# 3D printed bionic prosthetic arm, right, below elbow

**Who and why**
- We are a prosthetics service that builds and maintains its own arms for stage performers.
- The wearer wants a working hand that is also a show piece: set with crystals, and lit when it grips.

**Volume and cost**
- 5 arms a year, each fitted to one wearer.
- Materials and bought parts below 1,500 euros an arm, tooling included.

**The wearer (fixed)**
- Limb ends 109 mm below the elbow axis. It is 63 mm across the elbow and about 49 mm across at 68 mm below it.
- Upper arm just above the elbow: 60 mm wide.
- Good muscle signals 63 mm below the elbow axis, front and back.
- Sound arm: 460 mm from elbow axis to middle fingertip. Match within 10 mm.

**Targets**
- Mass below 950 g, all worn parts included.
- Carries a 5 kg bag in the closed hand while walking, without using battery power.
- Pinches with at least 5 N.
- Closes fully within 3 s on a charged battery.
- Hand no wider than 90 mm across the knuckles.
- Elbow free from straight to at least 100 degrees.
- 3 hours switched on with 300 grips per charge. Recharges within 4 hours without being opened.
- Put on and taken off with the other hand alone.
- A worn finger can be repaired on tour with hand tools.

**Environment and safety**
- Stage and street, 5 to 35 °C, dry outside, sweat inside.
- Skin-contact materials assessed to ISO 10993-1.
- The wearer's skin must never be connected to the charger, whatever the user forgets.

**Our shop**
- Mill, lathe, sewing and laminating benches, sheet cutter, electronics bench, resin printers, and filament printers up to 250 mm a side.
- Suppliers for castings, sheet metal, mouldings, powder printing, circuit boards and orthopaedic parts.

The designer's answer:

## What the bag asks of a finger

The bag sets the force. With the arm hanging, 5 kg pulls 49 N along it, and about 64 N in walking at 1.3 g. The handle lies in the crooks of the closed fingers, 23.5 mm from the knuckles, so the four knuckles share 49 × 23.5 = 1,150 N mm. The hand must hold this without power, so the drive must not run back.

The limb carries bag and arm: (5 + 0.84) × 9.8 = 57 N, or 74 N in walking.

## Where things go

| Choice | Options | Outcome |
|---|---|---|
| Finger motors | In the forearm, or in the palm | Palm. From the forearm, five tendons would cross the wrist, and the hand couldn't come off without unthreading them. |
| Motors in the palm | Flat or on edge | On edge. Four cases 21.5 mm wide and two 3 mm walls make 92 mm, over the 90 allowed. On edge they stand at a 15.5 mm pitch. |
| Finger joints | Pinned hinges, fully flexible digits, or rigid segments tied by rubber strips | Strips. Pins need reamed bores across every joint, while strips slip into printed slots. A flexible digit must bend easily and also bear the tendon's squeeze. |
| Hold on the limb | Cuff alone, shoulder harness, or locking liner | Liner. The upper arm is only 3 mm narrower than the elbow, so a cuff can only back it up. A harness shows under a costume. |

The forearm then holds the socket at the elbow end, the battery under its middle and a light board near the wrist. The wrist is fixed.

## One 20 mm stroke for two joints

Each digit has a bought micro linear actuator: 12 V, lead screw, 20 mm stroke, 40 N rated, 50 N peak, and 35 N held without current. Buying it whole suits the cost aim better than developing a gearbox for 25 units a year. A faster gear ratio would give up force, and the 3 s limit doesn't need it.

A longer stroke doesn't fit. The extended rod eye stands 79 mm from the wrist face, and the palm's front wall begins at 82.6. So 20 mm must close both joints by 90 degrees. A round guide with a 12.7 mm arm would use 12.7 × π/2 = 20 mm on the knuckle alone. Instead the tendon runs between two lips, each 16 mm from the pivot (12 on the little finger), and cuts the corner as the finger bends. Its arm grows to 12.7 mm in the fist (11 on the little finger), and both joints together take 19.5 mm.

An elastic cord along the back opens the digit: 8 N × 3.5 mm = 28 N mm at each joint when straight. In the fist it is stretched further, which adds about 1 N to each finger rod's load below.

| Drive | Needs | Has |
|---|---|---|
| Fingers, bag at rest | (1,150 + 4 × 28) / (3 × 12.7 + 11) = 26 N a rod | 35 N held |
| Fingers, bag in walking | (64 × 23.5 + 112) / 49.1 = 33 N | 35 N held |
| Index finger, 6 N pinch | about 40 N, estimated | 40 N rated |
| Thumb, 6 N pinch | about 25 N, estimated | 40 N rated |
| Elbow | the wearer's own muscles | two free pivots |

## Joints that come apart with a screwdriver

A 12 × 1.5 mm polyurethane strip ties each joint. Beside it a round head of 2.5 mm radius turns in a greased cup of 2.65 mm, which takes the tendon's pull and side loads. The strip's tabs lie dry in slots, with one screw each. Shoulders on the back stop the joint when straight.

The tendon is doubled through the rod's eye, and both ends are clamped under one M3 screw in the tip, beneath a roll-on gel grip.

The thumb has no joint for turning across the palm. Its oblique axis swings the tip into the index finger's plane. At joint angles of 39 and 52 degrees, the flats on both tips lie on each other.

## Holding the limb and reading it

A 2 mm silicone liner carries a ratchet pin that clicks into a 300 N shuttle lock on the socket's end. The lock bears the 74 N four times over, but the liner grips only 62 mm of the limb. That it won't slip under this pull isn't shown, and has to be tried on the wearer before release. The other hand reaches its button through a 16 mm hole in the shell.

Each muscle has two stainless domes screwed through the socket wall to an amplifier outside it. They touch the skin through windows in the liner, so nothing is stuck on. The two reference domes sit in the cuff.

Past a right angle the upper arm folds between two wings of the shell. The scoop there is 67 mm wide for a 64 mm cuff.

## Power, charging and light

The electronics take 0.1 A and the LEDs 0.026 A, so 3 hours need 3 × 0.126 = 0.38 Ah. Three hundred grips, even at stall current, take 300 × 1.05 A × 4 s = 0.35 Ah. A three-cell 1 Ah pack covers both.

A two-pole slide switch connects the battery either to the arm or to the charging socket, never to both. If the switch is left on, the pack simply doesn't charge.

Four blue LEDs feed side-glow fibres. The fibres lie in grooves inside the shell, under as little as 0.9 mm of white nylon. From about 80 mm behind the wrist to the elbow end, the clear crystals leave that strip bare, and only thin red lines cross it.

## Materials and processes

At five arms a year the budget is 7,500 euros, which leaves no room for moulds.

| Pieces | Material | Process | What it asks of the shape |
|---|---|---|---|
| Forearm shell | PA12 | powder printing, bought in | About 280 mm long, so it can't stand upright in our filament printers. Open at both ends for the powder. |
| Palm, cover, wrist plate, segments, tips | PLA | filament printing | Digits lie on their side, so layers run along them. The palm stands on its wrist face. |
| Socket, cuff links | PETG | filament printing | Socket brim down, links on edge. |
| Cradle, board tray, fibre holder, pack case, switch hood | PETG | filament printing | A flat face on the bed. |
| Cuff, joint strips | polyurethane rubber sheet | cut flat, heat-set | One thickness each. |
| Hand and light boards | FR4 | etched, placed | Small connectors. |

Only the shell pays for powder printing. PETG stands more heat than PLA, so it carries the four finger motors. The thumb's lies in the PLA palm, and the controller cuts all five when its board reaches 50 °C. The thumb's motor lies away from that sensor, so the palm's heat around it must be measured: PLA softens near 60 °C.

## Wires

Each actuator's flat cable plugs into the board under the back cover. One eight-way harness passes a 12 mm hole in the wrist to the light board. The muscle sensors' supply leads stay inside the shell. The two reference leads leave by a grommet and hang in loops to the cuff.

## Assembly and service

1. Melt the inserts into the prints.
2. Fit the pack, switch, charging socket, fibres and light board.
3. Build up the socket with lock and sensors, slide it in and plug in at the open wrist. Hang the cuff.
4. Join the digits and anchor them in the palm, and screw the wrist plate to it. Lay in the thumb's actuator, then the cradle with the other four.
5. Clamp the tendons, roll on the grips, and fit tray and board.
6. Plug in the hand, push it home, drive three screws and close the cover.
7. Glue on the crystals, clear of the screws.

## Check against the brief

| Target | Verdict |
|---|---|
| Below 950 g | Estimated 840 g without the rods' catch, the leads' cover and the port's isolator; to be weighed with all three |
| 5 kg bag, no power | Not safely met yet, and to be tested. In a closed fist with all four rods pulling alike, a rod needs 26 N at rest and 33 in walking, against 35. If the little finger takes no share, walking needs (64 × 23.5 + 84) / 38.1 = 42 N, which is too much |
| Pinch 5 N | About 6 N estimated; to be tested |
| Closes in 3 s | Met: 19.5 mm at 10 mm/s takes 2 s without load, and about 2.2 s against the opening cord |
| Reach 460 ± 10 mm | Met: 457 mm |
| Knuckles within 90 mm | Met: about 81 mm |
| Elbow to 100 degrees | 120 without the leads' cover; to be tried with it. From about 100, liner and cuff meet in the crook; comfort to be tried |
| 3 hours, 300 grips | Met by calculation: 0.73 of 1 Ah |
| Recharge in 4 hours, unopened | Met: about 2.5 hours at 0.5 A |
| One-handed on and off | Lock button and strap are in reach; to be tried |
| Finger repair with hand tools | Met: strips and tendons are held by screws |
| 5 to 35 °C, sweat | To be tested |
| ISO 10993-1 | To be assessed for liner, domes, cuff, strap, the leads' cover, the nuts inside the cuff, and the socket, which skin can touch through the liner's windows |
| Skin never on the charger | Met at the charging socket by the two-pole switch; the programming port still needs an isolator |
| Crystals, light on gripping | Fitted; brightness on stage to be tested |
| 1,500 euros | Not costed; prices for all materials, bought parts and tooling must be added up before the first arm is ordered |

These weak spots remain, and the bag's, the leads' and the port's can't stay as they are; the model still lacks the rods' catch, the leads' cover and the port's isolator:

- The bag's margin in walking is thin. In a hook half open at 60 degrees the tendon arms shrink, and walking would need about 41 N, so the bag must be carried in the fist. A dropped bag can hurt, so the arm can't be handed over without a catch in the palm, which the other hand slides in front of the four finger rods' eyes once the fist is closed; its strength, its room, its grams and the thickest handle that still lets it shut are open.
- A hard push on the thumb against its stop squeezes its strip, which needs a trial.
- The reference leads can snag and jerk the wearer's arm. Before release, a stretch fabric cover from shell to cuff must enclose their loops; whether it leaves the elbow free has to be tried.
- The programming port is reached only with the cover off. It shares its supply with the muscle sensors, so without an isolator a computer or charger on the mains could be connected to the skin there.

design.py (build123d, millimetres) builds the pieces and their assembly, and ends with product, the parts list, where each made piece names the folder of its shop programs. Its other words: bodies: what moves as one, the first standing still; joins: how the copies of a body hold; joints: a tree, each at 0 in the pose drawn; holds_by: the pair that keeps a setting, or hand, or load; flexible: thin and springy; couples: gears, screws, belts and cables; cables: drawn only; order: each copy with the way it comes from, and how far; show: about six seconds of the product at work; stands: false if it is held, hung or bolted down; mounted: what a wall, door or bench holds; bends: pressed aside as the other moves; in_place: wound, tied or threaded where it sits; carries: the load of its use; yearly: how many are made in a year; spec: the ratings, loads, sizes and flows of such a product; turn: leaves its place by turning; drives: what moves each axis; tools: tool points with their payload. Part 1 of 3:

FILE: design.py
"""Printed myoelectric right arm, set with crystals: cuff, forearm with socket, and a five-digit tendon hand."""
import math
from bisect import bisect
from functools import cache

from build123d import *


# The arm's frame: origin in the middle of the wrist face, X to the fingers, Y to the thumb, Z out of the back of the hand.
WRIST_HEIGHT, ARM_DROOP, ARM_SWING = 79, 18, 8
ARM = Pos(0, 0, WRIST_HEIGHT) * Rot(0, 0, -ARM_SWING) * Rot(0, ARM_DROOP, 0) * Rot(90, 0, 0)

# Outer bodies, as rows: x, y from, y to, z from, z to, fullness (2 is an ellipse), height of the widest line.
FOREARM = (  # and the fullness of its upper half, which spreads into the brim's two wings
    (-284, -25, 38, -40, 40, 2.2, 0, 4.5), (-262, -31.5, 42, -40, 40, 2.2, 0, 4.5), (-237, -37.5, 42.5, -40, 40, 2.2, 0, 4.5),
    (-222, -38.5, 42.5, -39.5, 39.5, 2.2, 0, 4.5), (-205, -38, 39.5, -38, 38, 2.2, 0, 3.2), (-185, -36, 36.5, -35.5, 35.5, 2.2, 0, 2.4),
    (-165, -35.5, 35, -33.5, 33.5, 2.2, 0, 2.2), (-125, -35, 32.5, -30.5, 30.5, 2.2, 0, 2.2), (-85, -34, 31, -27.5, 27.5, 2.2, 0, 2.2),
    (-50, -32.5, 30, -24.5, 24.5, 2.3, 0, 2.3), (0, -29, 28, -21, 21, 2.4, 0, 2.4))
HAND = (
    (0, -28.5, 28, -21, 21.5, 2.4, 0), (8, -29, 29.5, -23, 22, 2.5, 0), (14, -32, 33.5, -26.5, 23, 2.7, 0),
    (20, -35, 38.5, -29.5, 23.5, 2.8, 0), (27, -37, 42.5, -30.5, 24, 2.8, 0), (38, -39, 43, -30.5, 24, 2.8, 0),
    (53, -40.5, 41, -29.5, 24, 2.8, 0), (68, -41.5, 39.5, -21, 22.5, 2.8, 0), (82, -41.5, 39.5, -14.5, 20.5, 3, 0),
    (96, -41, 40, -12, 18, 3.2, 0), (118, -41, 40, -8, 14, 3.2, 0))
THUMB_BASE = (  # x back from the thumb's first joint
    (-62, -14, 0, -22, -8, 2.4), (-52, -19, 7, -30, -4, 2.5), (-39, -22, 14, -33.5, -1, 2.7),
    (-27, -21, 16, -35, -2, 2.8), (-11, -14.5, 11, -36, -9, 2.8), (0, -10.5, 7, -37.5, -16, 2.8), (9, -7, 4.5, -37.5, -25, 2.8))
SOCKET = (
    (-283, -25, 37, -36, 36, 2.1), (-262, -27, 37.5, -36, 36, 2.1), (-240, -27, 37.5, -35, 35, 2.1),
    (-222, -27, 37, -33, 33, 2.1), (-200, -26, 31.5, -29, 29, 2.1), (-180, -24.5, 28, -26, 26, 2), (-154, -22, 25, -23, 23, 2))
FOREARM_WALL, COVER_WALL, PALM_WALL, SOCKET_WALL, LINER_T, SOCKET_DOME, RIM_ROUND = 3, 2, 3, 2.5, 2, 24, 0.8

# Digits: knuckle (x, y, z), fan, width, first segment, tip
FINGERS = {
    "Index": ((111, 30, 2), 3, 18, 34, 38, 60),
    "Middle": ((114, 8.5, 3.5), -4, 19, 34, 41, 60),
    "Ring": ((108, -13, 2.5), 0, 18, 34, 39, 60),
    "Little": ((96.5, -33, 1), -8, 15.5, 31, 35, 45)}
WEBS = (((70, 50), (110, 50), (150, 50)), ((70, 20), (113, 20), (150, 6)), ((70, -2), (109, -2), (150, 2)),
        ((70, -23.8), (99, -23.8), (150, -16)), ((70, -50), (110, -50), (150, -50)))  # the lines that part the knuckles
FINGER_RANGE, FINGER_BACK, FINGER_PAD, FINGER_TAPER, TIP_CURL, TIP_DOME = 90, 10.5, 7.5, 2.5, 20, 8
KNUCKLE_RUN, KNUCKLE_VALLEY, KNUCKLE_SWELL, KNUCKLE_ROUND, PAD_SLOPE = 48, 16, 1, 4, 0.2  # the knuckles' ridges rise over this length
THUMB_AT, THUMB_FAN, THUMB_FLAT = (66.5, 56.5, -30), 38, -10
THUMB_AIM = (46, 55, -84)  # fan, dip and roll of its first joint: it swings its pad into the index finger's plane
THUMB_FIRST, THUMB_TIP, THUMB_RANGE, THUMB_BEND = 35, 37, 70, 3
THUMB_SEGMENT = ((-1, -8, 8, -7.5, 6.5, 2.8), (9, -8, 8, -7.5, 7, 2.8), (25, -8.5, 8.5, -8.5, 8.5, 2.8), (THUMB_FIRST + 3, -8.5, 8.5, -8, 7, 2.8))
THUMB_END = ((-1, -8.5, 8.5, -7.5, 7.5, 2.8), (11, -8.5, 8.5, -8.5, 8, 2.6), (24, -8.5, 8.5, -8, 7, 2.4), (THUMB_TIP, -8, 8, -7.5, 6.5, 2.4))
THUMB_PAD = Plane((32, -4, -2), z_dir=(0.7, -0.7, -0.2))  # the flat on its tip, which opposes the index finger
PINCH = {"Thumb": 39, "Index": 52}  # the bends at which the flats of both lie on each other
GRIP_T, GRIP_FROM, PALM_GRIP_AT, PALM_GRIP = 0.8, 13.5, (70, -4), (24, 42)  # gel sleeves on the tips, and the palm's patch

# Joints; here rigid segments are tied by flexures cut from sheet
# On both sides of its flexure a joint's round head turns in a greased cup: these take the tendon's pull, side loads and twist.
HEAD_R, CUP_PLAY, HEAD_NOSE = 2.5, 0.15, 1.8  # HEAD_NOSE: where the head ends over the flexure
FLEX_T, FLEX_FREE = 1.5, 3  # thickness, free length each side of the pivot
FLEXURES = {"Finger": FINGERS["Index"][5], "Little": FINGERS["Little"][5], "Thumb": THUMB_BEND}  # the bend to which each is formed
TAB_W, TAB_END, TAB_CORNER, TAB_HOLE, TAB_SCREW, TAB_SEAT, TAB_PLAY = 12, 14, 1.5, 2.4, (10.3, -3.5), -4.6, 0.15
SHOULDER_GAP, RELIEF, OPENING, OPENING_Z = 0.1, 0.4, (8.5, 5.5), 4.8  # OPENING: the oval mouth of each finger's extensor channel
# Tendon to pivot when straight, and the lips' distance along the digit. Between lips that stand far back the tendon cuts the corner:
# its arm at a knuckle grows to 12.7 in a fist (the little finger's to 11)
KNUCKLE_LIPS, OUTER_LIP = {"Finger": (3, 16), "Little": (4.5, 12), "Thumb": (5, 8)}, (2.5, 5.2)
TENDON_D, CHANNEL, CHANNEL_MOUTH, LIP_R = 0.7, 1.5, 4.5, 2
TAB_FLOOR, RECESS_WINDOW = 0.9, 3  # least wall between a tab's slot and the tendon; opening from a knuckle screw's recess to it
# The thumb's tendon bends round its knuckle's screw. That screw's head sits below the channel, and the funnel narrows before it
# (with the cube of the way left), so that the tendon bears on a closed wall
THUMB_TAB_SEAT, THUMB_FUNNEL = -6.7, 3
MOUTH_FLARE = ((2.3, 0, -1.9), (11.4, 0, -FINGER_PAD))  # beyond this line a finger's tendon slot widens at 45 degrees
TENDON_CLAMP, TENDON_OUT = (22.5, -4.8), (17.5, -5.8)  # x and z in the tip of the tendon's screw, and of its channel's floor before it
EXTENSOR_D, EXTENSOR_BORE, EXTENSOR_Z, KNOT_AT, KNOT_D = 2, 2.6, 3.6, (17.3, 0, 1.6), 4.6  # the elastic cord that opens a digit
THUMB_KNOT, THUMB_KNOT_WAY = (46, 34, -15), (-0.4, -1, 0)  # where the thumb's comes out in the palm

# Back cover: its scalloped front edge from the thumb side on, and its screws
SCALLOP = ((96, 46), (96.5, 39.5), (99.5, 34.5), (101.5, 29), (101, 20), (104, 12), (104, 6), (100, -1), (99.5, -7),
           (98.5, -13), (93, -21), (89.5, -25), (89, -32), (85.5, -38), (80, -46))
PARTING, COVER_LIP, COVER_SCREW_AT, COVER_SCREW_PITCH, COVER_SEAT, COVER_PAD = 1.5, 1, (4.5, 0.7), 16, 18.5, 16.5
SEAM_FLATS = (((96, 97.5), (37.5, 46)), ((83, 85), (-46, -38)))  # x and y of the flats on the palm's feather edges at the cover's corners
FRONT_SCREW_AT, FRONT_BOSS = (88, -2, -6), 6  # the cover's third screw, from the palm side

# Micro linear actuators (PQ12 pattern; x from the rear eye, z from the rod's axis) and what holds them
CASE_X, CASE_W, CASE_Z, MOTOR_END, NOSE_TOP, LEAD_Z = (3, 39), 15, (-6.5, 15), 30, 6.5, 11
EYES_APART, STROKE, ROD_D, EYE_T, EYE_D = 42, 20, 6, 3, 3
BANK_AT, BANK_PITCH, BANK_FANS = (17, 1.5, -3), 15.5, (3, 0, -4, -8)  # each actuator points at its knuckle
BANK_PIN = (2.5, 60)  # the palm's walls keep the cross pin in, with 1 mm of play each way
THUMB_DRIVE_AT, THUMB_DRIVE_FAN, BED_X, BED_WALL = (33.5, -18.5, -18.7), 67, (-6, CASE_X[1] - 2), 2.2
WRIST_WALL, FRONT_WALL, CRADLE_X, CRADLE_T, TRAY_T, TRAY_W = 8.5, 82.6, (9, 70), 1.5, 1.2, 50
TRAY_POSTS, CRADLE_SCREWS, THRUST_BAR = ((15.5, BANK_PITCH), (59.5, 17.5)), ((12, 0), (66, 17.5), (66, -17.5)), 2.9

# Boards
BOARD_T, BOARD_HOLE, HAND_BOARD, HAND_BOARD_AT, HAND_NOTCH = 1.6, 2.5, (57, 45), (40.5, 1.5, 14.5), (11, 14)
FLAT_SOCKETS = {"Index": (11.3, 16, 90), "Middle": (24, BANK_PITCH / 2 - 1, 90), "Ring": (24, 1 - BANK_PITCH / 2, 90),
                "Little": (11.3, -16, 90), "Thumb": (-7, 17.5, 180)}
HARNESS_SOCKET = (-14, 0, -90)
LIGHT_BOARD, LIGHT_CORNER, LIGHT_BOARD_X, LIGHT_HOLES, LIGHT_LUG = (41, 27), 9, -36, (16.5, 0), (7, 8)
LIGHT_SOCKETS = {"battery": (9, -7.5), "open": (0, -7.5), "close": (-8, -7.5), "harness": (0, 5.5)}  # on the back, facing the open wrist
LED_PITCH, HOLDER_H, HOLDER_EAR, FIBRE_D, FIBRE_PITCH = 5.2, 11, 2, 2, 9  # FIBRE_PITCH: degrees round the arm
FIBRE_RUN = ((-205, 49, 2.1), (-105, 79, 2.1), (-88, 84, 2.7), (-18, 105, 3.3))  # x, angle and depth of the first fibre's groove

# Wrist and socket fixings; angles run round the arm from +Y over +Z
PLUG_L, PLUG_INSET, SPIGOT, CABLE_HOLE, WRIST_BOLTS = 14, 5, (16, 2), 12, (11.5, 6.5)
WRIST_SCREW_X, WRIST_SCREW_TURNS, WRIST_RECESS = -7, (205, 270, 335), 2.2
SOCKET_SCREW_X, SOCKET_SCREW_TURNS, SOCKET_RECESS, SOCKET_BOSS = -166, (47, 125, 235, 313), 4, 6
GROMMET_AT = (-241, 192)

# The liner's pin and the shuttle lock on the socket's end, whose button lies under a finger hole on the palm side
LOCK_X, LOCK, LOCK_BOLTS, LOCK_NECK, FINGER_HOLE = -148, (32, 12), 12, (10, 20), 16  # LOCK_NECK: diameter, reach from the axis
LOCK_BUTTON, LOCK_STEM, LOCK_TRAVEL = (14, 27, 3), 5, 3  # LOCK_BUTTON: diameter, reach from the axis, thickness
UMBRELLA, LINER_PIN, PIN_THREAD, PIN_TEETH, PIN_TOOTH = (14, -2), (6, 21), 6, (5, 8, 11, 14), (2.5, 0.7)  # UMBRELLA: diameter, end over the lock

# Muscle electrodes in the socket's wall, over the bellies of the residual extensors (open) and flexors (close)
ELECTRODE_X, ELECTRODE_TURNS, ELECTRODE_RIM = -205, (95, 265), (1.6, 1.2)  # ELECTRODE_RIM: width, height round its seat
ELECTRODE, AMPLIFIER, LEAD_OUT = (28, 16, 1.6), (13, 14, 3.5), (4.3, 2.4)  # its plate, the potting between its eyes, y and z of its leads
DOME, DOME_BARREL, DOME_THREAD, DOME_WALL, DOME_PITCH = (12, 4), (4, 1.8), 2.6, 2, 20  # DOME_THREAD: how far it runs up into the dome
LINER_WINDOW = (20, 14)  # one for each dome: round the limb, and along it

# Charging socket, DC barrel 5.5 x 2.5, in the bare strip on the palm side; its break contact stays free
JACK_SPOT, JACK_SEAT, JACK_PANEL, JACK_BOSS = (-62, 270), 1.2, 5, 19
JACK_PIN, JACK_MOUTH, JACK_DEEP, JACK_FLANGE, JACK_NECK, JACK_FLATS = 2.45, 6.3, 10, (13.8, 2), (12, 14), 11
JACK_NUT = (14, 4.3, 2)  # across flats, height, distance from the flange as sold
JACK_TAGS, JACK_TAG = {"pin": 0, "sleeve": -4, "break": 4}, (2.2, 0.4, 4.5)

# Elbow. Its pivots have no stops and swing on past straight, so that no muscle torque goes through the links.
# Past a right angle the upper arm and its cuff pass between the brim's wings.
ELBOW_AT, ELBOW_BEND, ELBOW_RANGE, BOSS_TOP = (-268, 3, 0), 70, (-22, 120), 45.5
BRIM = ((-203, 46), (-217.5, 40), (-230, 35), (-239, 31.5), (-246, 27), (-253, 18.5), (-259, 14.5))
HEEL = ((-259, 14.5), (-268, 14.5), (-277, 11), (-280.5, 2), (-279.5, -8), (-268, -22), (-259, -42))
SOCKET_RIM = ((-191, 44), (-199, 29), (-211, 18), (-228, 10), (-246, 7))  # cut back clear of the upper arm at full bend
LINER_RIM = ((-216, 44), (-222, 29), (-232, 17), (-247, 10))  # a closed sleeve up to the crook
SOCKET_HEEL = ((-262, 8), (-272, 8), (-277.5, 1), (-276, -9), (-267, -22), (-259, -42))
BOSS = ((-231, 13.5), (-244, 14.5), (-258, 12), (-273, 13), (-279, 4), (-278.5, -8.5), (-235, -10))
SCOOP, SCOOP_GAP = (44, 33.5), 1.5  # room for the upper arm at full bend: half axes, gap before the cuff
LINK_W, LINK_T, LINK_HOLES, SLEEVE_NUT = 14, 4, (58, 74), (4, 5.5, 10, 1)  # SLEEVE_NUT: its barrel and its head
LINK_CRANK = (32, 50)  # between these a link steps in over the brim, onto the cuff
LINK_PAD = (28.5, -2.5, 13.5, 2)  # the round pad over the cuff: centre, radius, height
PIVOT_D, PIVOT_L, PIVOT_THREAD, PIVOT_INSERT = 5, 6, 4, (5.6, 8)

# Cuff: x up the arm from the elbow, y to the back. Its front leans back as it rises.
CUFF_FRONT, CUFF_LEAN, CUFF_FRONT_R, CUFF_FRONT_ARC, CUFF_SHOULDER = (56, -42.5), 9, 24, 45, 40
# Inside, it is 60 wide over an elbow of 63, and the strap can take up a gap of 20 between its rear corners
CUFF_T, CUFF_HALF, CUFF_BACK, CUFF_CORNER = 2, 32, 30, 22
CUFF_LOW = ((12, 0), (13.5, -11), (19, -17.5), (25.5, -22.5), (32, -29.5), (36, -39), (36.5, -54))
CUFF_HEEL = ((12, 0), (16, 10), (28, 21), (35, 40))
CUFF_TOP = ((60, -54), (73, -42), (80.5, -30), (83.5, -12), (83.5, 40))
CUFF_CREASES, CREASE = ((49, -22, 12), (45, -22.5, 6)), (1, 0.3)  # x, y and length of each; width and depth
# Each reference lead ends on a dome in a rear corner, whose screw draws the soft sheet flat between dome and washer
STRAP_X, LEAD_HOLE, LEAD_X, LEAD_TURN = 58, DOME_BARREL[0] + 0.2, 42, 55
LEAD_WASHER, TERMINAL_RING, TERMINAL_BARREL, EYE_HOLE = (9, 0.8), (6, 0.5), (2.5, 5, 11), 3.2  # TERMINAL_BARREL: diameter, from, to
STRAP_W, STRAP_T, STRAP_TURN = 25, 1.5, 17

# Battery pack and the blue hood of its switch
PACK_X, PACK_Y, PACK_W, PACK_WALL, PACK_EAR, EAR_Y = (-151, -85), (-40.5, -19), 40, 1.6, 8, (-36.5, -34)
PACK_SEAMS, SEAM = (-134, -112, -102), (1.4, 0.4, 10)  # three raised seams round the pack: width, height, run up its sides
HOOD_L, HOOD_W, HOOD_Y = 10, 32, -38
BATTERY, SWITCH, SWITCH_Z, SWITCH_TRAVEL, HOOD_SCREW = (56, 16, 35), (15.2, 7.4, 8), 4.5, 4, (-23, -9)
SWITCH_TAGS, SWITCH_RIB = (4.7, 3), 1.2  # SWITCH_TAGS: their pitch along the travel, and from pole to pole
PACK_LINK, BAY_RIB, HATCH = (4, 7, 24), 1.2, ((-92, -78), (-2, 16))  # the pack's connector, in a bay; the hole under it
SH8, SH3, PH2 = (10, 3, 6.3), (5, 3, 6.3), (6, 4.5, 8)  # JST top-entry connectors, mated

# Crystals: flat-backs SS6, SS10, SS12 and SS16. Lines on the forearm as (x, angle), on the cover as (x, y).
SS6, SS10, SS12, SS16, STONE_GAP, GLUE = 2.0, 2.8, 3.1, 3.9, 0.1, 0.08
UPPER_LINE = ((-202, 25), (-188, 22), (-168, 25), (-146, 35), (-124, 48), (-101, 65), (-79, 82), (-54, 103), (-38, 116), (-22, 121), (-2, 116))
MIDDLE_LINE = ((-205, 32), (-193, 33), (-180.5, 40), (-170, 53), (-154, 67), (-134, 81), (-113, 93), (-84, 109), (-59, 121),
               (-33, 132), (-20, 133), (-12, 129))
LOWER_LINE = ((-229, 111.5), (-211.5, 103.5), (-196, 93), (-184, 90), (-168, 92), (-139, 100), (-111, 109), (-82, 121), (-52, 135))
LOWER_EDGE = ((-258, 120), (-239, 119), (-229, 117), (-211, 110), (-194, 101), (-186, 99), (-167, 100), (-138, 108), (-100, 122),
              (-63, 138), (-44, 143), (-28, 141), (-15, 135), (0, 121))
OUTER_LOOP = ((2.5, -19), (12.5, -18.5), (26.5, -19), (38, -20), (46, -22), (53, -26.5), (61, -29), (69, -28), (75.5, -24),
              (77, -18.5), (76.5, -10.5), (75.5, 7), (77, 15.5), (83, 28))
INNER_LOOP = ((4, -15.5), (14, -14.5), (25, -13.5), (34, -14), (45, -15), (53, -18.5), (59.5, -18.5), (65.5, -16), (68.5, -11.5),
              (69, -4), (68.5, 4), (69, 14), (72, 21.5), (75.5, 26), (79, 28))
CLEAR_LINES = (((3, -12.5), (13, -11.8), (20.5, -10.7), (25, -7), (28, 0.5), (29.5, 9.5), (33, 16.5), (39.5, 23.5), (47, 26.5),
                (56, 26.5), (65, 26), (73, 28), (78.5, 31)),
               ((3, -21.7), (16, -21.5), (27.5, -22), (39, -23.3), (46.5, -26), (53.5, -30), (62.5, -32), (71, -30.5), (78, -26.5),
                (80.5, -17), (79.7, -8), (79, 2.5), (79.7, 12.5), (83, 21), (86, 27.5), (84.5, 31)),
               ((10, -16.6), (26, -16.2), (38, -17), (46, -18.6), (53, -21.3), (60, -21.3), (67, -18.3), (71, -12), (71.8, -4), (71.6, 6),
                (72.8, 15), (78, 25)),
               ((52, -22.6), (60, -23.5), (68, -20.3), (73, -13), (73.5, -6)),
               ((57, -25), (62, -25.5), (69, -22.5), (74, -16)), ((66, -25.6), (70, -24.3), (74, -20)))
SHEETS = {"Upper crystal sheet": (-202, 0, True), "Lower crystal sheet": (-257, 180, False)}  # from x, side, staggered rows
SHEET_T, SHEET_END, SHEET_BACK = 0.7, -0.3, 62  # the sheets reach this far round onto the palm side

# Fits in the prints
PLAY, LEAD_IN, M3_CLEAR, M3_RECESS, INSERT_D, INSERT_L, TAPPING_PILOT, TAPPING_RECESS = 0.2, 0.4, 3.4, 6.2, 4, 4, 1.7, 4.5

UP = (Align.CENTER, Align.CENTER, Align.MIN)
DOWN = (Align.CENTER, Align.CENTER, Align.MAX)


# ---------------------------------------------------------------- sculpted bodies

def along(rows, x):
    """The row at x, on smooth curves that pass through the given rows and never overshoot them."""
    k = min(max(bisect([row[0] for row in rows], x) - 1, 0), len(rows) - 2)
    step = rows[k + 1][0] - rows[k][0]
    t = (x - rows[k][0]) / step

    def slope(j, i):
        p, q = ((rows[m + 1][i] - rows[m][i]) / (rows[m + 1][0] - rows[m][0]) for m in (max(j - 1, 0), min(j, len(rows) - 2)))
        return 2 * p * q / (p + q) if p * q > 0 else 0

    return [(1 + 2 * t) * (1 - t) ** 2 * rows[k][i] + t * (1 - t) ** 2 * step * slope(k, i)
            + t * t * (3 - 2 * t) * rows[k + 1][i] + t * t * (t - 1) * step * slope(k + 1, i) for i in range(1, len(rows[0]))]


def oval(x, turn, y0, y1, z0, z1, full, mid=None, upper=None, inset=0.0, size=1.0):
    """The point of a section at an angle from +Y over +Z."""
    mid = (z0 + z1) / 2 if mid is None else mid
    c, s = math.cos(math.radians(turn)), math.sin(math.radians(turn))
    full = upper if upper and c > 0 else full
    r = size * (abs(c) ** full + abs(s) ** full) ** (-1 / full)
    return Vector(x, (y0 + y1) / 2 + r * c * ((y1 - y0) / 2 - inset), mid + r * s * ((z1 - mid if s > 0 else mid - z0) - inset))


def section(point, count=32):
    """The closed outline through point(angle), with its seam on the palm side."""
    points = [point(270 + 360 * k / count) for k in range(count)]
    return Wire([Edge.make_spline(points, periodic=True, parameters=list(range(count + 1)))])


def spread(start, end, count):
    return [start + (end - start) * k / (count - 1) for k in range(count)]


@cache
def body(rows, inset=0.0, dome=0.0):
    """The smooth solid through rows, or the room inside a wall of inset; dome rounds off the far end."""
    start, end = rows[0][0] - bool(inset), rows[-1][0] - dome + (bool(inset) and not dome)
    stations = [(x, 1) for x in spread(start, end, max(2 * len(rows) + 2, round((end - start) / 7)))]
    if dome:
        stations += [(end + (dome - inset) * math.sin(math.radians(a)), math.cos(math.radians(a))) for a in spread(14, 82, 6)]
    return Solid.make_loft([section(lambda turn: oval(x, turn, *along(rows, x), inset=inset, size=size)) for x, size in stations])


def hand_point(x, turn, inset=0.0, lip=0.0):
    """The hand's surface: an oval that flows into four knuckles side by side. lip lifts the front of its back."""
    plain, inner = (oval(x, turn, *along(HAND, x), inset=wall) for wall in (0, inset))
    side, across = (1, turn % 360) if turn % 360 <= 180 else (-1, 360 - turn % 360)
    shares, shifts = (0, 60, 90, 120, 180), []
    for k, ((kx, ky, kz), fan, width, *_) in enumerate(FINGERS.values()):
        if shares[k] <= across <= shares[k + 1]:
            first, last = KNUCKLE_VALLEY * (k > 0), 180 - KNUCKLE_VALLEY * (k < 3)
            angle = first + (last - first) * (across - shares[k]) / (shares[k + 1] - shares[k])
            y, half = ky + (x - kx) * math.tan(math.radians(fan)), (width + KNUCKLE_SWELL) / 2
            pad = kz - FINGER_PAD - PAD_SLOPE * max(kx - x, 0)
            lobe, crown = (oval(x, side * a, y - half, y + half, pad, kz + FINGER_BACK, 2.5) for a in (angle, 90))
            t = min(max(1 - (kx - x) / KNUCKLE_RUN, 0), 1)
            if (k > 0 or angle > 90) and (k < 3 or angle < 90):  # the valleys deepen last
                lobe.Z = crown.Z + (lobe.Z - crown.Z) * t ** 3
            shifts.append((lobe - plain + Vector(0, 0, lip * max(math.sin(math.radians(turn)), 0))) * (t * t * (3 - 2 * t)))
    return inner + (shifts[0] + shifts[-1]) / 2


@cache
def hand_body(inset=0.0, lip=0.0, end=HAND[-1][0]):
    stations = spread(HAND[0][0] - bool(inset), end, round(end / 4.5))
    return Solid.make_loft([section(lambda turn: hand_point(x, turn, inset, lip), 48) for x in stations])


def cover_body(inset=0.0):
    return hand_body(inset, COVER_LIP, max(SCALLOP)[0] + 2)


def skin_strip(point, turns, thickness):
    """The section of a layer that is glued onto a body between two angles; point(angle, lift) lies over its skin."""
    arcs = [Edge.make_spline([point(turn, lift) for turn in spread(*turns, 25)], parameters=list(range(25))) for lift in (GLUE, thickness)]
    return Wire([arcs[0], Edge.make_line(arcs[0] @ 1, arcs[1] @ 1), arcs[1], Edge.make_line(arcs[1] @ 0, arcs[0] @ 0)])


def block(x, y, z):
    """A box between the limits x, y and z."""
    return Solid.make_box(x[1] - x[0], y[1] - y[0], z[1] - z[0], Plane((x[0], y[0], z[0])))


# ---------------------------------------------------------------- places, in the arm's frame

def facing(point, way):
    return Plane(point, z_dir=way).location


def on_skin(rows, x, turn):
    """A place on a body: Z out of its skin, X along it."""
    here, next_row = along(rows, x), along(rows, x + 0.1)
    point = oval(x, turn, *here)
    forward, around = oval(x + 0.1, turn, *next_row) - point, oval(x, turn + 0.1, *here) - point
    return Plane(point, x_dir=forward, z_dir=around.cross(forward)).location


def sunk(places, depth):
    return [place * Pos(0, 0, -depth) for place in places]


def lip(sizes, side=1, pivot=0):
    """x and z of the centre of the rounded lip that the tendon runs over, before (-1) or after (1) a joint."""
    arm, distance = sizes
    return pivot + side * distance, -(arm + TENDON_D / 2 + LIP_R)


def tendon_drawn(lips, bend):
    """The tendon that both joints take up at this bend: 19.5 of the stroke of 20 in a fist."""
    half = math.radians(bend / 2)
    return sum(2 * x * (1 - math.cos(half)) - 2 * z * math.sin(half) - (2 * LIP_R + TENDON_D) * half for x, z in map(lip, (lips, OUTER_LIP)))


class Digit:
    """A digit's places as drawn. In each, X runs along the digit, Y is the joint's axis and Z comes out of its back."""

    def __init__(self, knuckle, length, bend, reach, drive, flexure):
        self.length, self.bend, self.reach, self.drive, self.flexure = length, bend, reach, drive, flexure
        self.knuckle, self.lips = knuckle, KNUCKLE_LIPS[flexure]
        self.segment = knuckle * Rot(0, bend, 0)
        self.middle = self.segment * Pos(length, 0, 0)
        self.tip = self.tip_at(bend)
        self.clamp = self.tip * CLAMP_SCREW
        self.travel = round(tendon_drawn(self.lips, reach), 1)
        self.drawn_in = self.travel * bend / reach
        self.rod = drive * Pos(EYES_APART + STROKE - self.drawn_in, 0, 0)
        self.seat = THUMB_TAB_SEAT if flexure == "Thumb" else TAB_SEAT
        self.screws = [knuckle * tab_screw(-1, self.seat), self.segment * tab_screw(1), self.middle * tab_screw(-1), self.tip * tab_screw(1)]

    def tip_at(self, bend):
        return self.knuckle * Rot(0, bend, 0) * Pos(self.length, 0, 0) * Rot(0, bend, 0)


def tab_screw(side, z=TAB_SEAT):
    """The screw through a flexure's tab, before (-1) or after (1) the joint."""
    return Pos(side * TAB_SCREW[0], side * TAB_SCREW[1], z) * Rot(180, 0, 0)


CLAMP_SCREW = Pos(TENDON_CLAMP[0], 0, TENDON_CLAMP[1]) * Rot(180, 0, 0)  # on a tip
ON_EXTENSOR = facing((0, 0, EXTENSOR_Z), (1, 0, 0))  # on a segment or tip
DIGITS = {name: Digit(Pos(at) * Rot(0, 0, fan), length, bend, FINGER_RANGE,
                      Pos(BANK_AT) * Pos(0, (1.5 - k) * BANK_PITCH, 0) * Rot(0, 0, BANK_FANS[k]), "Little" if name == "Little" else "Finger")
          for k, (name, (at, fan, _, length, _, bend)) in enumerate(FINGERS.items())}
THUMB = DIGITS["Thumb"] = Digit(Pos(THUMB_AT) * Rot(0, 0, THUMB_AIM[0]) * Rot(0, THUMB_AIM[1], 0) * Rot(THUMB_AIM[2], 0, 0), THUMB_FIRST,
                                THUMB_BEND, THUMB_RANGE, Pos(THUMB_DRIVE_AT) * Rot(0, 0, THUMB_DRIVE_FAN) * Rot(-90, 0, 0), "Thumb")
PINCH_PADS = {"Thumb": THUMB_PAD,
              "Index": -Plane(DIGITS["Index"].tip_at(PINCH["Index"]).inverse() * THUMB.tip_at(PINCH["Thumb"]) * THUMB_PAD.location)}
ON_EYE = Pos(0, -EYE_T / 2, 0) * Rot(90, 0, 0)  # a screw through an actuator's eye
CRADLE_TOP, TRAY_Z = BANK_AT[2] + CASE_Z[0], BANK_AT[2] + CASE_Z[1]
CRADLE_Z = CRADLE_TOP - CRADLE_T
HOOD_X = PACK_X[1] + PLAY + HOOD_L / 2
WELL_X = (PACK_X[0] - PLAY, HOOD_X + HOOD_L / 2 + PLAY)
WELLS = (((WELL_X[0], PACK_X[1] + PLAY), PACK_W / 2 + PLAY), (WELL_X, HOOD_W / 2 + PLAY))  # x and half width, for pack and hood

CUFF_AT = Pos(ELBOW_AT) * Rot(0, 0, 180 - ELBOW_BEND)
SIDES = [Rot(0, 0, 0), Rot(180, 0, 0)]  # the outer and the inner side of the elbow
LINKS = [side * Pos(0, 0, CUFF_HALF) for side in SIDES]  # on the cuff
LINK_SCREWS = [link * Pos(x, 0, LINK_T) for link in LINKS for x in LINK_HOLES]  # on the cuff
CUFF_FACE = Pos(CUFF_FRONT) * Rot(0, 0, CUFF_LEAN)  # the middle of its front
CUFF_REAR = [Pos(STRAP_X, CUFF_BACK - CUFF_CORNER, side * (CUFF_HALF - CUFF_CORNER)) for side in (1, -1)]  # its rear corners' axes
LEAD_HOLES = [axis * Rot(side * LEAD_TURN - 90, 0, 0) * Pos(LEAD_X - STRAP_X, 0, CUFF_CORNER) for axis, side in zip(CUFF_REAR, (1, -1))]
STRAP_SLOTS = [axis * Rot(side * STRAP_TURN - 90, 0, 0) * Pos(0, 0, CUFF_CORNER - CUFF_T / 2) for axis, side in zip(CUFF_REAR, (1, -1))]
LEAD_WASHERS = [CUFF_AT * place for place in LEAD_HOLES]
TERMINALS = sunk(LEAD_WASHERS, -LEAD_WASHER[1])
ELECTRODES = [on_skin(SOCKET, ELECTRODE_X, turn) for turn in ELECTRODE_TURNS]
ELECTRODE_EYES = [Pos(side * DOME_PITCH / 2, 0) for side in (-1, 1)]  # on an electrode
SOCKET_DOMES = sunk([place * eye for place in ELECTRODES for eye in ELECTRODE_EYES], DOME_WALL)
CUFF_DOMES = sunk(LEAD_WASHERS, CUFF_T)
ELECTRODE_SCREWS, TERMINAL_SCREWS = sunk(SOCKET_DOMES, -DOME_WALL - ELECTRODE[2]), sunk(TERMINALS, -TERMINAL_RING[1])
FULL_BEND = Pos(ELBOW_AT) * Rot(0, 0, 180 - ELBOW_RANGE[1])
SCOOP_PLANE = Plane(FULL_BEND * CUFF_FACE * Pos(-30, SCOOP[0] - SCOOP_GAP) * Plane.YZ.location)
PIVOTS = [Pos(ELBOW_AT) * side * Pos(0, 0, BOSS_TOP) for side in SIDES]
COVER_SCREWS = [Pos(COVER_SCREW_AT[0], COVER_SCREW_AT[1] + side * COVER_SCREW_PITCH / 2, COVER_SEAT) for side in (1, -1)]
FRONT_SCREW = facing(FRONT_SCREW_AT, (0, 0, -1))
FRONT_INSERT = facing((*FRONT_SCREW_AT[:2], FRONT_BOSS), (0, 0, -1))
BANK_SCREWS = [Pos(x, BANK_AT[1] + y, CRADLE_TOP) for x, y in CRADLE_SCREWS]
POSTS = [Pos(x, BANK_AT[1] + side * y) for (x, y), sides in zip(TRAY_POSTS, ((1, -1), (0, 1, -1))) for side in sides]
TRAY_SCREWS = sunk(POSTS[:3], -HAND_BOARD_AT[2] - BOARD_T)  # on the outer front posts the board only rests: flat cables pass over them
PLATE_SCREWS = [facing((-INSERT_L, y * WRIST_BOLTS[0], z * WRIST_BOLTS[1]), (-1, 0, 0)) for y in (1, -1) for z in (1, -1)]
WRIST_SPOTS = [on_skin(FOREARM, WRIST_SCREW_X, turn) for turn in WRIST_SCREW_TURNS]
SOCKET_SPOTS = [on_skin(FOREARM, SOCKET_SCREW_X, turn) for turn in SOCKET_SCREW_TURNS]
LOCK_AT = Plane((LOCK_X, sum(SOCKET[-1][1:3]) / 2, 0), x_dir=(0, 0, -1), z_dir=(1, 0, 0)).location
ON_BUTTON = Pos(0, 0, LOCK[1] / 2) * Rot(0, 90, 0)  # on the lock
LOCK_HOLES = [Rot(0, 0, turn) * Pos(LOCK_BOLTS, 0, INSERT_L) for turn in (60, 180, 300)]  # on the lock
LOCK_SCREWS = [LOCK_AT * place for place in LOCK_HOLES]
PIN_AT = LOCK_AT * Pos(0, 0, UMBRELLA[1])
JACK_AT = on_skin(FOREARM, *JACK_SPOT) * Pos(0, 0, -JACK_SEAT)
GROMMET = on_skin(FOREARM, *GROMMET_AT)
TIE_AT = GROMMET * Pos(8, 0, -7.8)
LIGHT_AT = Plane((LIGHT_BOARD_X, 0, 0), x_dir=(0, -1, 0), z_dir=(-1, 0, 0)).location
LEDS = [Pos((k - 1.5) * LED_PITCH, LIGHT_HOLES[1], BOARD_T) for k in range(4)]  # on the light board
HOLDER_SCREWS = [Pos(side * LIGHT_HOLES[0], LIGHT_HOLES[1]) * Rot(180, 0, 0) for side in (1, -1)]  # on the light board, from the wrist
EAR_SCREW = facing((PACK_X[0] - PACK_EAR / 2, EAR_Y[0], 0), (0, -1, 0))
HOOD_SCREW_AT = facing((HOOD_X, *HOOD_SCREW), (0, -1, 0))
SWITCH_AT = Plane((HOOD_X, HOOD_Y + PACK_WALL + SWITCH[2], SWITCH_Z), x_dir=(0, 0, 1), z_dir=(0, -1, 0)).location
BATTERY_AT = Pos(PACK_X[0] + PACK_WALL + 3 * PLAY + BATTERY[0] / 2, (PACK_Y[0] + PACK_WALL + PACK_Y[1]) / 2, 0)
BATTERY_END = BATTERY_AT.position.X + BATTERY[0] / 2
FOAM_T = (PACK_Y[1] - PACK_Y[0] - PACK_WALL - BATTERY[1]) / 2
FOAM_AT = [BATTERY_AT * Pos(0, side * (BATTERY[1] + FOAM_T) / 2, 0) for side in (-1, 1)]
BAY_X = PACK_X[1] - PACK_WALL - (PACK_LINK[0] + PLAY) / 2
PACK_LINK_AT = Pos(BAY_X, PACK_Y[0] + PACK_WALL + PACK_LINK[1] / 2, 0)

INSERTS = {
    "Palm": [*sunk(COVER_SCREWS, COVER_SEAT - COVER_PAD), *sunk(BANK_SCREWS, CRADLE_T), *sunk(PLATE_SCREWS, INSERT_L)],
    "Back cover": [FRONT_INSERT],
    "Wrist plate": sunk(WRIST_SPOTS, PLUG_INSET + 2 * PLAY),
    "Socket": [*sunk(SOCKET_SPOTS, SOCKET_BOSS), *sunk(LOCK_SCREWS, INSERT_L)],
    "Forearm": [*sunk([EAR_SCREW], EAR_Y[1] - EAR_Y[0]), *sunk([HOOD_SCREW_AT], PACK_Y[1] - HOOD_SCREW[0])],
    **{f"{name} tip": [digit.clamp] for name, digit in DIGITS.items()}}


def fibre_place(k, x):
    """A point of a fibre's groove, and its way toward the elbow."""
    here, further = (oval(at, along(FIBRE_RUN, at)[0] + k * FIBRE_PITCH, *along(FOREARM, at), inset=along(FIBRE_RUN, at)[1]) for at in (x, x - 1))
    return here, further - here


def palm_channel(digit):
    """A tendon's way through the palm: one smooth curve, in line with its rod at one end and with its digit at the other."""
    x, z = lip(digit.lips, -1)
    ends = (digit.drive * Pos(EYES_APART + STROKE + EYE_D / 2, 0, 0), digit.knuckle * Pos(x, 0, z + LIP_R + CHANNEL / 2))
    return Edge.make_spline([end.position for end in ends], [end.x_axis.direction for end in ends])


def extensor_channel(digit):
    """An extensor's way from its knuckle back into the palm's hollow."""
    start, back = (digit.knuckle * Pos(HEAD_NOSE, 0, EXTENSOR_Z)).position, -digit.knuckle.x_axis.direction
    if digit is THUMB:
        straight = Edge.make_line(start, start + back * TAB_SCREW[0])
        return Wire([straight, Edge.make_spline([straight @ 1, THUMB_KNOT], [back, Vector(THUMB_KNOT_WAY)])])
    return Edge.make_line(start, start + back * (start.X - FRONT_WALL + 2))


# ---------------------------------------------------------------- shared features

def bore(places, d, top, bottom, mode=Mode.SUBTRACT):
    """A round hole, or with Mode.ADD a boss, between two heights of each place."""
    with Locations(*sunk(places, -bottom)):
        Cylinder(d / 2, top - bottom, align=UP, mode=mode)


def screw_holes(places, length, recess=10):
    """M3 clearance holes under the places, and room for the heads above them."""
    bore(places, M3_CLEAR, 0, -length)
    bore(places, M3_RECESS, recess, 0)


def insert_holes(places, depth=INSERT_L + 1.5, d=INSERT_D):
    bore(places, d, 0.5, -depth)
    with Locations(*sunk(places, LEAD_IN)):
        Cone(d / 2 - 0.1, d / 2 + LEAD_IN + 0.4, LEAD_IN + 0.5, align=UP, mode=Mode.SUBTRACT)


def rim_edges(faces, hollow=None):
    """Both edges of a rim that lies against the skin, or only the one on its hollow."""
    edges = [edge for face in faces for edge in face.edges()]
    return [edge for edge in edges if (hollow.distance_to(edge @ 0.5) < 0.05 if hollow else edge.length > 5)]


def outline_of(faces):
    """The edges round a patch of faces."""
    return [edge for face in faces for edge in face.edges() if sum(edge in other.edges() for other in faces) == 1]


@cache
def tendon_way(start, end, *lips):
    """A tendon's channel from x = start to end. Its floor runs from lip to lip, and beyond them falls away at 45 degrees,
    as the tendon does in a fist. Its roof leaves a wall of two beads under the flexure's slot."""
    (x0, z0), (x1, z1), roof = lips[0], lips[-1], LIP_R + CHANNEL
    floor = [(start, z0 - x0 + start)] * (start < x0) + [*lips, (end, z1 - end + x1)]
    with BuildPart() as channel:
        with BuildSketch(Plane.XZ):
            Polygon(*floor, *[(x, z + roof) for x, z in dict.fromkeys([(end, z1), *lips[::-1], (start, z0)])], align=None)
            for a, b in zip(floor, floor[1:]):
                SlotArc(Edge.make_line(a, b), 2 * LIP_R, mode=Mode.SUBTRACT)
        extrude(amount=CHANNEL / 2, both=True)
        split(bisect_by=Plane.XY.offset(-FLEX_T / 2 - TAB_PLAY - TAB_FLOOR), keep=Keep.BOTTOM)
    return channel.part


def palm_way(digit):
    """A tendon's channel in the palm: a funnel before the rod, and a rounded lip behind the knuckle."""
    path, (x, z) = palm_channel(digit), lip(digit.lips, -1)
    with BuildPart() as channel:
        for share in spread(0, 1, 6):
            plane = Plane(path @ share, x_dir=digit.knuckle.z_axis.direction.cross(path % share), z_dir=path % share)
            with BuildSketch(plane):
                size = CHANNEL + (CHANNEL_MOUTH - CHANNEL) * (1 - share) ** (THUMB_FUNNEL if digit is THUMB else 1)
                Rectangle(size, size)
        loft()
        add(digit.knuckle * tendon_way(x, 0, (x, z)))
    return channel.part


def extensor_way(path):
    with BuildPart() as channel:
        with BuildSketch(Plane(path @ 0, z_dir=path % 0)):
            Circle(EXTENSOR_BORE / 2)
        sweep(path=path)
    return channel.part


@cache
def joint_side(side, rounding=0.0, reach=30):
    """What a joint takes from the piece before it (-1), which keeps the head, or after it (1), which gets the cup. The shoulders
    on the back meet when the joint is straight; the 45 degree reliefs on the palm side let it close to a right angle."""
    outline = ((SHOULDER_GAP, reach), (SHOULDER_GAP, RELIEF - SHOULDER_GAP), (TAB_END + RELIEF, -TAB_END), (TAB_END + RELIEF, -reach),
               (-reach, -reach), (-reach, reach))
    with BuildPart() as cut:
        with BuildSketch(Plane.XZ):
            Polygon(*[(side * x, z) for x, z in outline[::-side]], align=None)
            if side < 0:
                Circle(HEAD_R, mode=Mode.SUBTRACT)
            else:
                Circle(HEAD_R + CUP_PLAY)
            if rounding:  # a knuckle's crown rolls down to its shoulder
                with BuildLine():
                    crown = RadiusArc((0, FINGER_BACK - rounding), (side * 3 * rounding, FINGER_BACK + 1.5), side * 6 * rounding)
                    Polyline(crown @ 1, (side * 3 * rounding, reach), (0, reach), crown @ 0)
                make_face()
        extrude(amount=reach, both=True)
    return cut.part

@cache
def tab_seat(side, screw_z=TAB_SEAT):
    """The gap in which a flexure bends, the slot that its tab slips into, dry, and the hole of the screw that pins it there."""
    half = FLEX_T / 2 + TAB_PLAY
    outline = ((-FLEX_FREE, HEAD_R), (-HEAD_NOSE, HEAD_R), (-HEAD_NOSE, half), (TAB_END + PLAY, half), (TAB_END + PLAY, -half),
               (FLEX_FREE + LEAD_IN, -half), (FLEX_FREE, -half - LEAD_IN), (FLEX_FREE, -FLEX_FREE), (-FLEX_FREE, -FLEX_FREE))
    with BuildPart() as seat:
        with BuildSketch(Plane.XZ):
            Polygon(*[(side * x, z) for x, z in outline], align=None)
        extrude(amount=(TAB_W + PLAY) / 2, both=True)
        fillet(seat.edges().filter_by(Axis.Z).group_by(Axis.X)[-1 if side > 0 else 0], TAB_CORNER)
        bore([tab_screw(side, screw_z)], TAPPING_PILOT, 0, -10, Mode.ADD)
        bore([tab_screw(side, screw_z)], TAPPING_RECESS, 12, 0, Mode.ADD)
    return seat.part


def recess_window(side):
    """Opens the recess of a knuckle's screw into the tendon's slot beside it, where a wall would be too thin to print."""
    near, far = sorted((0, side * (TAB_SCREW[1] + CHANNEL / 2)))
    return tab_screw(side) * block((-RECESS_WINDOW / 2, RECESS_WINDOW / 2), (near, far), (0, FINGER_PAD))


@cache
def cover_region(gap=0.0):
    """All that lies above the parting and behind the scalloped edge."""
    with BuildPart() as region:
        with BuildSketch(Plane.XY.offset(PARTING)):
            with BuildLine():
                edge = Spline(*[(x + gap, y) for x, y in SCALLOP])
                Polyline(edge @ 1, (-5, SCALLOP[-1][1]), (-5, SCALLOP[0][1]), edge @ 0)
            make_face()
        extrude(amount=40, dir=(0, 0, 1))
    return region.part


@cache
def elbow_opening():
    """What brim, heel and the scoop for the upper arm take from the forearm."""
    with BuildPart() as opening:
        with BuildSketch():
            with BuildLine():
                Spline(*BRIM)
                Spline(*HEEL)
                Polyline(HEEL[-1], (-300, HEEL[-1][1]), (-300, BRIM[0][1]), BRIM[0])
            make_face()
        extrude(amount=60, both=True)
        with BuildSketch(SCOOP_PLANE):
            Ellipse(*SCOOP)
        extrude(amount=70)
    return opening.part


def behind_rim(front):
    """What lies behind the rim of socket or liner: this line from the crook of the elbow, then their common heel."""
    with BuildPart() as opening:
        with BuildSketch():
            with BuildLine():
                Spline(*front, *SOCKET_HEEL)
                Polyline(SOCKET_HEEL[-1], (-300, SOCKET_HEEL[-1][1]), (-300, front[0][1]), front[0])
            make_face()
        extrude(amount=60, both=True)
    return opening.part


def plug_face(x, play=0.0):
    """The outline of the wrist plate, and of its seat in the forearm."""
    return Face(section(lambda turn: oval(x, turn, *along(FOREARM, WRIST_SCREW_X), inset=PLUG_INSET + play)))


def cover_pad(play=0.0):
    """The pad under the cover's two screws, which locates it in the palm's wrist wall."""
    half = COVER_SCREW_PITCH / 2 + 5 + play
    return block((-1, WRIST_WALL + play), (COVER_SCREW_AT[1] - half, COVER_SCREW_AT[1] + half), (COVER_PAD, 30))


# ---------------------------------------------------------------- hand

@cache
def palm_room():
    """The palm's hollow, less the bed of the thumb's actuator and the cradle's posts"""
    plan = ((WRIST_WALL, -50), (FRONT_WALL - 4, -50), (FRONT_WALL, -22), (FRONT_WALL, 50), (WRIST_WALL, 50))
    with BuildPart() as room:
        add(hand_body(PALM_WALL, end=FRONT_WALL + 2))
        add(block((0, FRONT_WALL + 1), (-51, 51), (PARTING, 30)))
        with BuildSketch():
            Polygon(*plan, align=None)
        extrude(amount=40, both=True, mode=Mode.INTERSECT)
        bed = block(BED_X, (THUMB_DRIVE_AT[2] - CRADLE_Z, 20), (CASE_Z[0] - BED_WALL, CASE_Z[1] + BED_WALL))
        stop = block((0, CASE_X[1] + 4), (0.5, 20), (CASE_Z[0] - BED_WALL, NOSE_TOP + 1))  # takes the tendon's pull
        add([THUMB.drive * bed, THUMB.drive * stop], mode=Mode.SUBTRACT)
        near, far = ((THUMB.drive * Pos(x, 0, CASE_Z[1] + BED_WALL)).position for x in BED_X)
        with BuildSketch(Plane.XY.offset(CRADLE_Z)):  # a gusset carries the bed up from the wrist wall at 45 degrees
            Polygon((WRIST_WALL, near.Y), (near.X, near.Y), (far.X, far.Y), (WRIST_WALL, far.Y - far.X + WRIST_WALL), align=None)
        extrude(amount=-25, mode=Mode.SUBTRACT)
        bore(BANK_SCREWS, 2 * INSERT_D + 0.5, -CRADLE_T, -25)
    return room.part


def make_palm():
    """Palm and thumb base."""
    with BuildPart() as thumb_base:
        add(Pos(THUMB_AT[:2]) * Rot(0, 0, THUMB_FAN) * body(THUMB_BASE))
        split(bisect_by=Plane.XY.offset(THUMB_FLAT), keep=Keep.BOTTOM)
        add(THUMB.knuckle * joint_side(-1), mode=Mode.SUBTRACT)
    with BuildPart() as drive_pocket:  # in the frame of the thumb's actuator, whose +Y points down
        with BuildSketch(Plane.YZ.offset(CASE_X[0] - 0.8)):
            with Locations((CASE_W / 2 - 10, sum(CASE_Z) / 2)):
                RectangleRounded(20, CASE_Z[1] - CASE_Z[0] + 2 * PLAY, 3)
        extrude(amount=CASE_X[1] - CASE_X[0] + 0.8 + PLAY)
        add(block((-4, CASE_X[0]), (-10, EYE_T / 2), (-3.5, 3.5)))
        with BuildSketch(Plane.YZ.offset(CASE_X[1])):
            RectangleRounded(12, 8, 1.5)
        extrude(amount=EYES_APART + STROKE + 4.2 - CASE_X[1])
    with BuildPart() as knuckles:
        for k, name in enumerate(FINGERS):
            with BuildPart():
                with BuildSketch():
                    Polygon(*WEBS[k + 1], *WEBS[k][::-1], align=None)
                extrude(amount=25, both=True)
                add(DIGITS[name].knuckle * joint_side(-1, KNUCKLE_ROUND), mode=Mode.INTERSECT)
    with BuildPart() as slot_corner:  # the corner of the little finger's slot lies open under the cover
        add(DIGITS["Little"].knuckle * block((-TAB_END - PLAY, 0), (-TAB_W, 0), (0, FLEX_T / 2 + TAB_PLAY)))
        add(cover_region(PLAY), mode=Mode.INTERSECT)
    with BuildPart() as palm:
        add(hand_body())
        add(knuckles.part, mode=Mode.SUBTRACT)
        add(thumb_base.part)
        add(cover_region(PLAY) - cover_body(COVER_WALL + PLAY), mode=Mode.SUBTRACT)
        add([block(x, y, (PARTING, COVER_PAD)) for x, y in SEAM_FLATS], mode=Mode.SUBTRACT)
        add(palm_room(), mode=Mode.SUBTRACT)
        add(THUMB.drive * drive_pocket.part, mode=Mode.SUBTRACT)
        bore([THUMB.drive * ON_EYE], TAPPING_PILOT, 0, -10.1)
        add(cover_pad(PLAY), mode=Mode.SUBTRACT)
        add([digit.knuckle * tab_seat(-1, digit.seat) for digit in DIGITS.values()], mode=Mode.SUBTRACT)
        add([palm_way(digit) for digit in DIGITS.values()], mode=Mode.SUBTRACT)
        add([slot_corner.part, *(DIGITS[name].knuckle * recess_window(-1) for name in FINGERS)], mode=Mode.SUBTRACT)
        add([extensor_way(extensor_channel(digit)) for digit in DIGITS.values()], mode=Mode.SUBTRACT)
        bore([FRONT_INSERT], 2 * INSERT_D + 2 * PLAY, 0, -20)
        screw_holes([FRONT_SCREW], 14)
        wrist = [facing((0, 0, 0), (-1, 0, 0))]
        bore(wrist, CABLE_HOLE, 0, -WRIST_WALL - 1)
        bore(wrist, SPIGOT[0] + 2 * PLAY, 0, -SPIGOT[1] - LEAD_IN)
        insert_holes(INSERTS["Palm"])
    return palm.part


def make_back_cover():
    with BuildPart() as room:
        add(cover_body(COVER_WALL))
        add(cover_pad(), mode=Mode.SUBTRACT)
        bore([FRONT_INSERT], 2 * INSERT_D, 0, -20)
    with BuildPart() as cover:
        add(cover_body())
        add(cover_region(), mode=Mode.INTERSECT)
        add(room.part, mode=Mode.SUBTRACT)
        screw_holes(COVER_SCREWS, 5)
        insert_holes(INSERTS["Back cover"])
    return cover.part


def outer_half(name):
    """Half a finger's width at its outer joint, with room for head and cup beside the flexure."""
    return max(FINGERS[name][2] / 2 - 0.8, FINGERS["Little"][2] / 2)


def first_segment(name):
    """A digit's first segment, from the knuckle's pivot."""
    length, rows = DIGITS[name].length, THUMB_SEGMENT
    if name in FINGERS:
        half = FINGERS[name][2] / 2
        rows = ((-1, -half, half, -FINGER_PAD, FINGER_BACK, 2.8), (length * 0.4, -half, half, -FINGER_PAD, FINGER_BACK - 1, 2.7),
                (length * 0.8, -half, half, -FINGER_PAD, FINGER_BACK - 1.5, 2.6),
                (length + FLEX_FREE, -outer_half(name), outer_half(name), -FINGER_PAD, FINGER_BACK - FINGER_TAPER, 2.5))
    with BuildPart() as segment:
        add(body(rows))
        for side, x in ((1, 0), (-1, length)):
            add([Pos(x, 0, 0) * joint_side(side), Pos(x, 0, 0) * tab_seat(side)], mode=Mode.SUBTRACT)
        if name in FINGERS:
            with BuildSketch(Plane.YZ):
                with Locations((0, OPENING_Z)):
                    Ellipse(OPENING[0] / 2, OPENING[1] / 2)
            extrude(amount=2 * FLEX_FREE, mode=Mode.SUBTRACT)
        add(tendon_way(0, length, lip(DIGITS[name].lips), lip(OUTER_LIP, -1, length)), mode=Mode.SUBTRACT)
        add(recess_window(1), mode=Mode.SUBTRACT)
        if DIGITS[name].flexure == "Finger":
            start, end = map(Vector, MOUTH_FLARE)
            with BuildSketch(Plane(start, x_dir=(0, 1, 0), z_dir=end - start)):
                with Locations((0, CHANNEL / 2)):
                    Polygon((0, 0), (-CHANNEL_MOUTH, -CHANNEL_MOUTH), (CHANNEL_MOUTH, -CHANNEL_MOUTH), align=None)
            extrude(amount=(end - start).length, mode=Mode.SUBTRACT)
        bore([ON_EXTENSOR], EXTENSOR_BORE, length + HEAD_NOSE, 0)
    return segment.part


def tip_body(name, inset=0.0):
    """A digit's end, from its pivot. The fingers' last joints are fixed at a slight curl"""
    rows = THUMB_END
    if name in FINGERS:
        half, length, back = outer_half(name), FINGERS[name][4], FINGER_BACK - FINGER_TAPER
        drop = 0.4 * length * math.tan(math.radians(TIP_CURL))
        rows = ((-1, -half, half, -FINGER_PAD, back, 2.6), (0.35 * length, -half, half, -FINGER_PAD, back - 0.5, 2.6),
                (0.6 * length, 0.4 - half, half - 0.4, -FINGER_PAD, back - 1.5, 2.5),
                (length, 1.2 - half, half - 1.2, 2 - FINGER_PAD - drop, back - 2 - drop, 2.3))
    tip = body(rows, inset, TIP_DOME)
    return tip.split(PINCH_PADS[name].offset(-inset), Keep.BOTTOM) if name in PINCH_PADS else tip


def outer_segment(name):
    """A digit's outer segment, stepped down for its grip. The tendon's two ends are drawn taut and clamped under the screw in its pad;
    the extensor is knotted in the pocket in its back. Both are reached with the grip rolled off."""
    with BuildPart() as tip:
        if name in FINGERS:
            add(tip_body(name))
            split(bisect_by=Plane.YZ.offset(GRIP_FROM), keep=Keep.BOTTOM)
        add(tip_body(name, GRIP_T))
        add([joint_side(1), tab_seat(1)], mode=Mode.SUBTRACT)
        add(tendon_way(0, TENDON_OUT[0] + LIP_R + PLAY, lip(OUTER_LIP), (TENDON_OUT[0], TENDON_OUT[1] - LIP_R)), mode=Mode.SUBTRACT)
        bore([ON_EXTENSOR], EXTENSOR_BORE, KNOT_AT[0], 0)
        bore([Pos(KNOT_AT)], KNOT_D, FINGER_BACK, 0)
        bore([CLAMP_SCREW], M3_RECESS, 6, 0)
        insert_holes([CLAMP_SCREW], INSERT_L + 2.6)
    return tip.part


def make_grip(name):
    """A silicone gel fingertip grip, as it lies when rolled on; the thumb's reaches to its joint"""
    with BuildPart() as sleeve:
        add(tip_body(name))
        add(tip_body(name, GRIP_T), mode=Mode.SUBTRACT)
        if name in FINGERS:
            split(bisect_by=Plane.YZ.offset(GRIP_FROM))
        else:
            add(joint_side(1), mode=Mode.SUBTRACT)
    return sleeve.part


def make_palm_grip():
    """Self-adhesive grip tape where the fingers press things against the palm"""
    with BuildPart() as patch:
        with BuildSketch():
            with Locations(PALM_GRIP_AT):
                RectangleRounded(*PALM_GRIP, 5)
        extrude(amount=-40)
        add(Pos(0, 0, -GRIP_T - GLUE) * hand_body(), mode=Mode.INTERSECT)
        add(Pos(0, 0, -GLUE) * hand_body(), mode=Mode.SUBTRACT)
    return patch.part


def flexure_arc(kind):
    bend = math.radians(FLEXURES[kind])
    radius = FLEX_FREE / math.tan(bend / 2)
    return radius, radius * bend


def flexure_strip(kind):
    """A plain strip that ties a joint together, 4 N mm a radian. Formed to this bend, it is strained by 15 % at most."""
    bend = FLEXURES[kind]
    with BuildPart() as flexure:
        with BuildSketch(Plane.YZ.offset(-FLEX_FREE)):
            Rectangle(TAB_W, FLEX_T)
        revolve(axis=Axis((-FLEX_FREE, 0, -flexure_arc(kind)[0]), (0, 1, 0)), revolution_arc=bend)
        for side, plane in ((-1, Plane.XY), (1, Plane.XY.rotated((0, bend, 0)))):
            with BuildSketch(plane) as tab:
                with Locations((side * (TAB_END + FLEX_FREE) / 2, 0)):
                    Rectangle(TAB_END - FLEX_FREE, TAB_W)
                fillet(tab.vertices().group_by(Axis.X)[-1 if side > 0 else 0], TAB_CORNER)
                with Locations((side * TAB_SCREW[0], side * TAB_SCREW[1])):
                    Circle(TAB_HOLE / 2, mode=Mode.SUBTRACT)
            extrude(amount=FLEX_T / 2, both=True)
    return flexure.part


def make_finger_segment():
    return first_segment("Index")  # the ring finger shares it


def make_middle_segment():
    return first_segment("Middle")


def make_little_segment():
    return first_segment("Little")


def make_thumb_segment():
    return first_segment("Thumb")


def make_index_tip():
    return outer_segment("Index")


def make_middle_tip():
    return outer_segment("Middle")


def make_ring_tip():
    return outer_segment("Ring")


def make_little_tip():
    return outer_segment("Little")


def make_thumb_tip():
    return outer_segment("Thumb")


def make_finger_flexure():
    return flexure_strip("Finger")


def make_little_flexure():
    return flexure_strip("Little")


def make_thumb_flexure():
    return flexure_strip("Thumb")
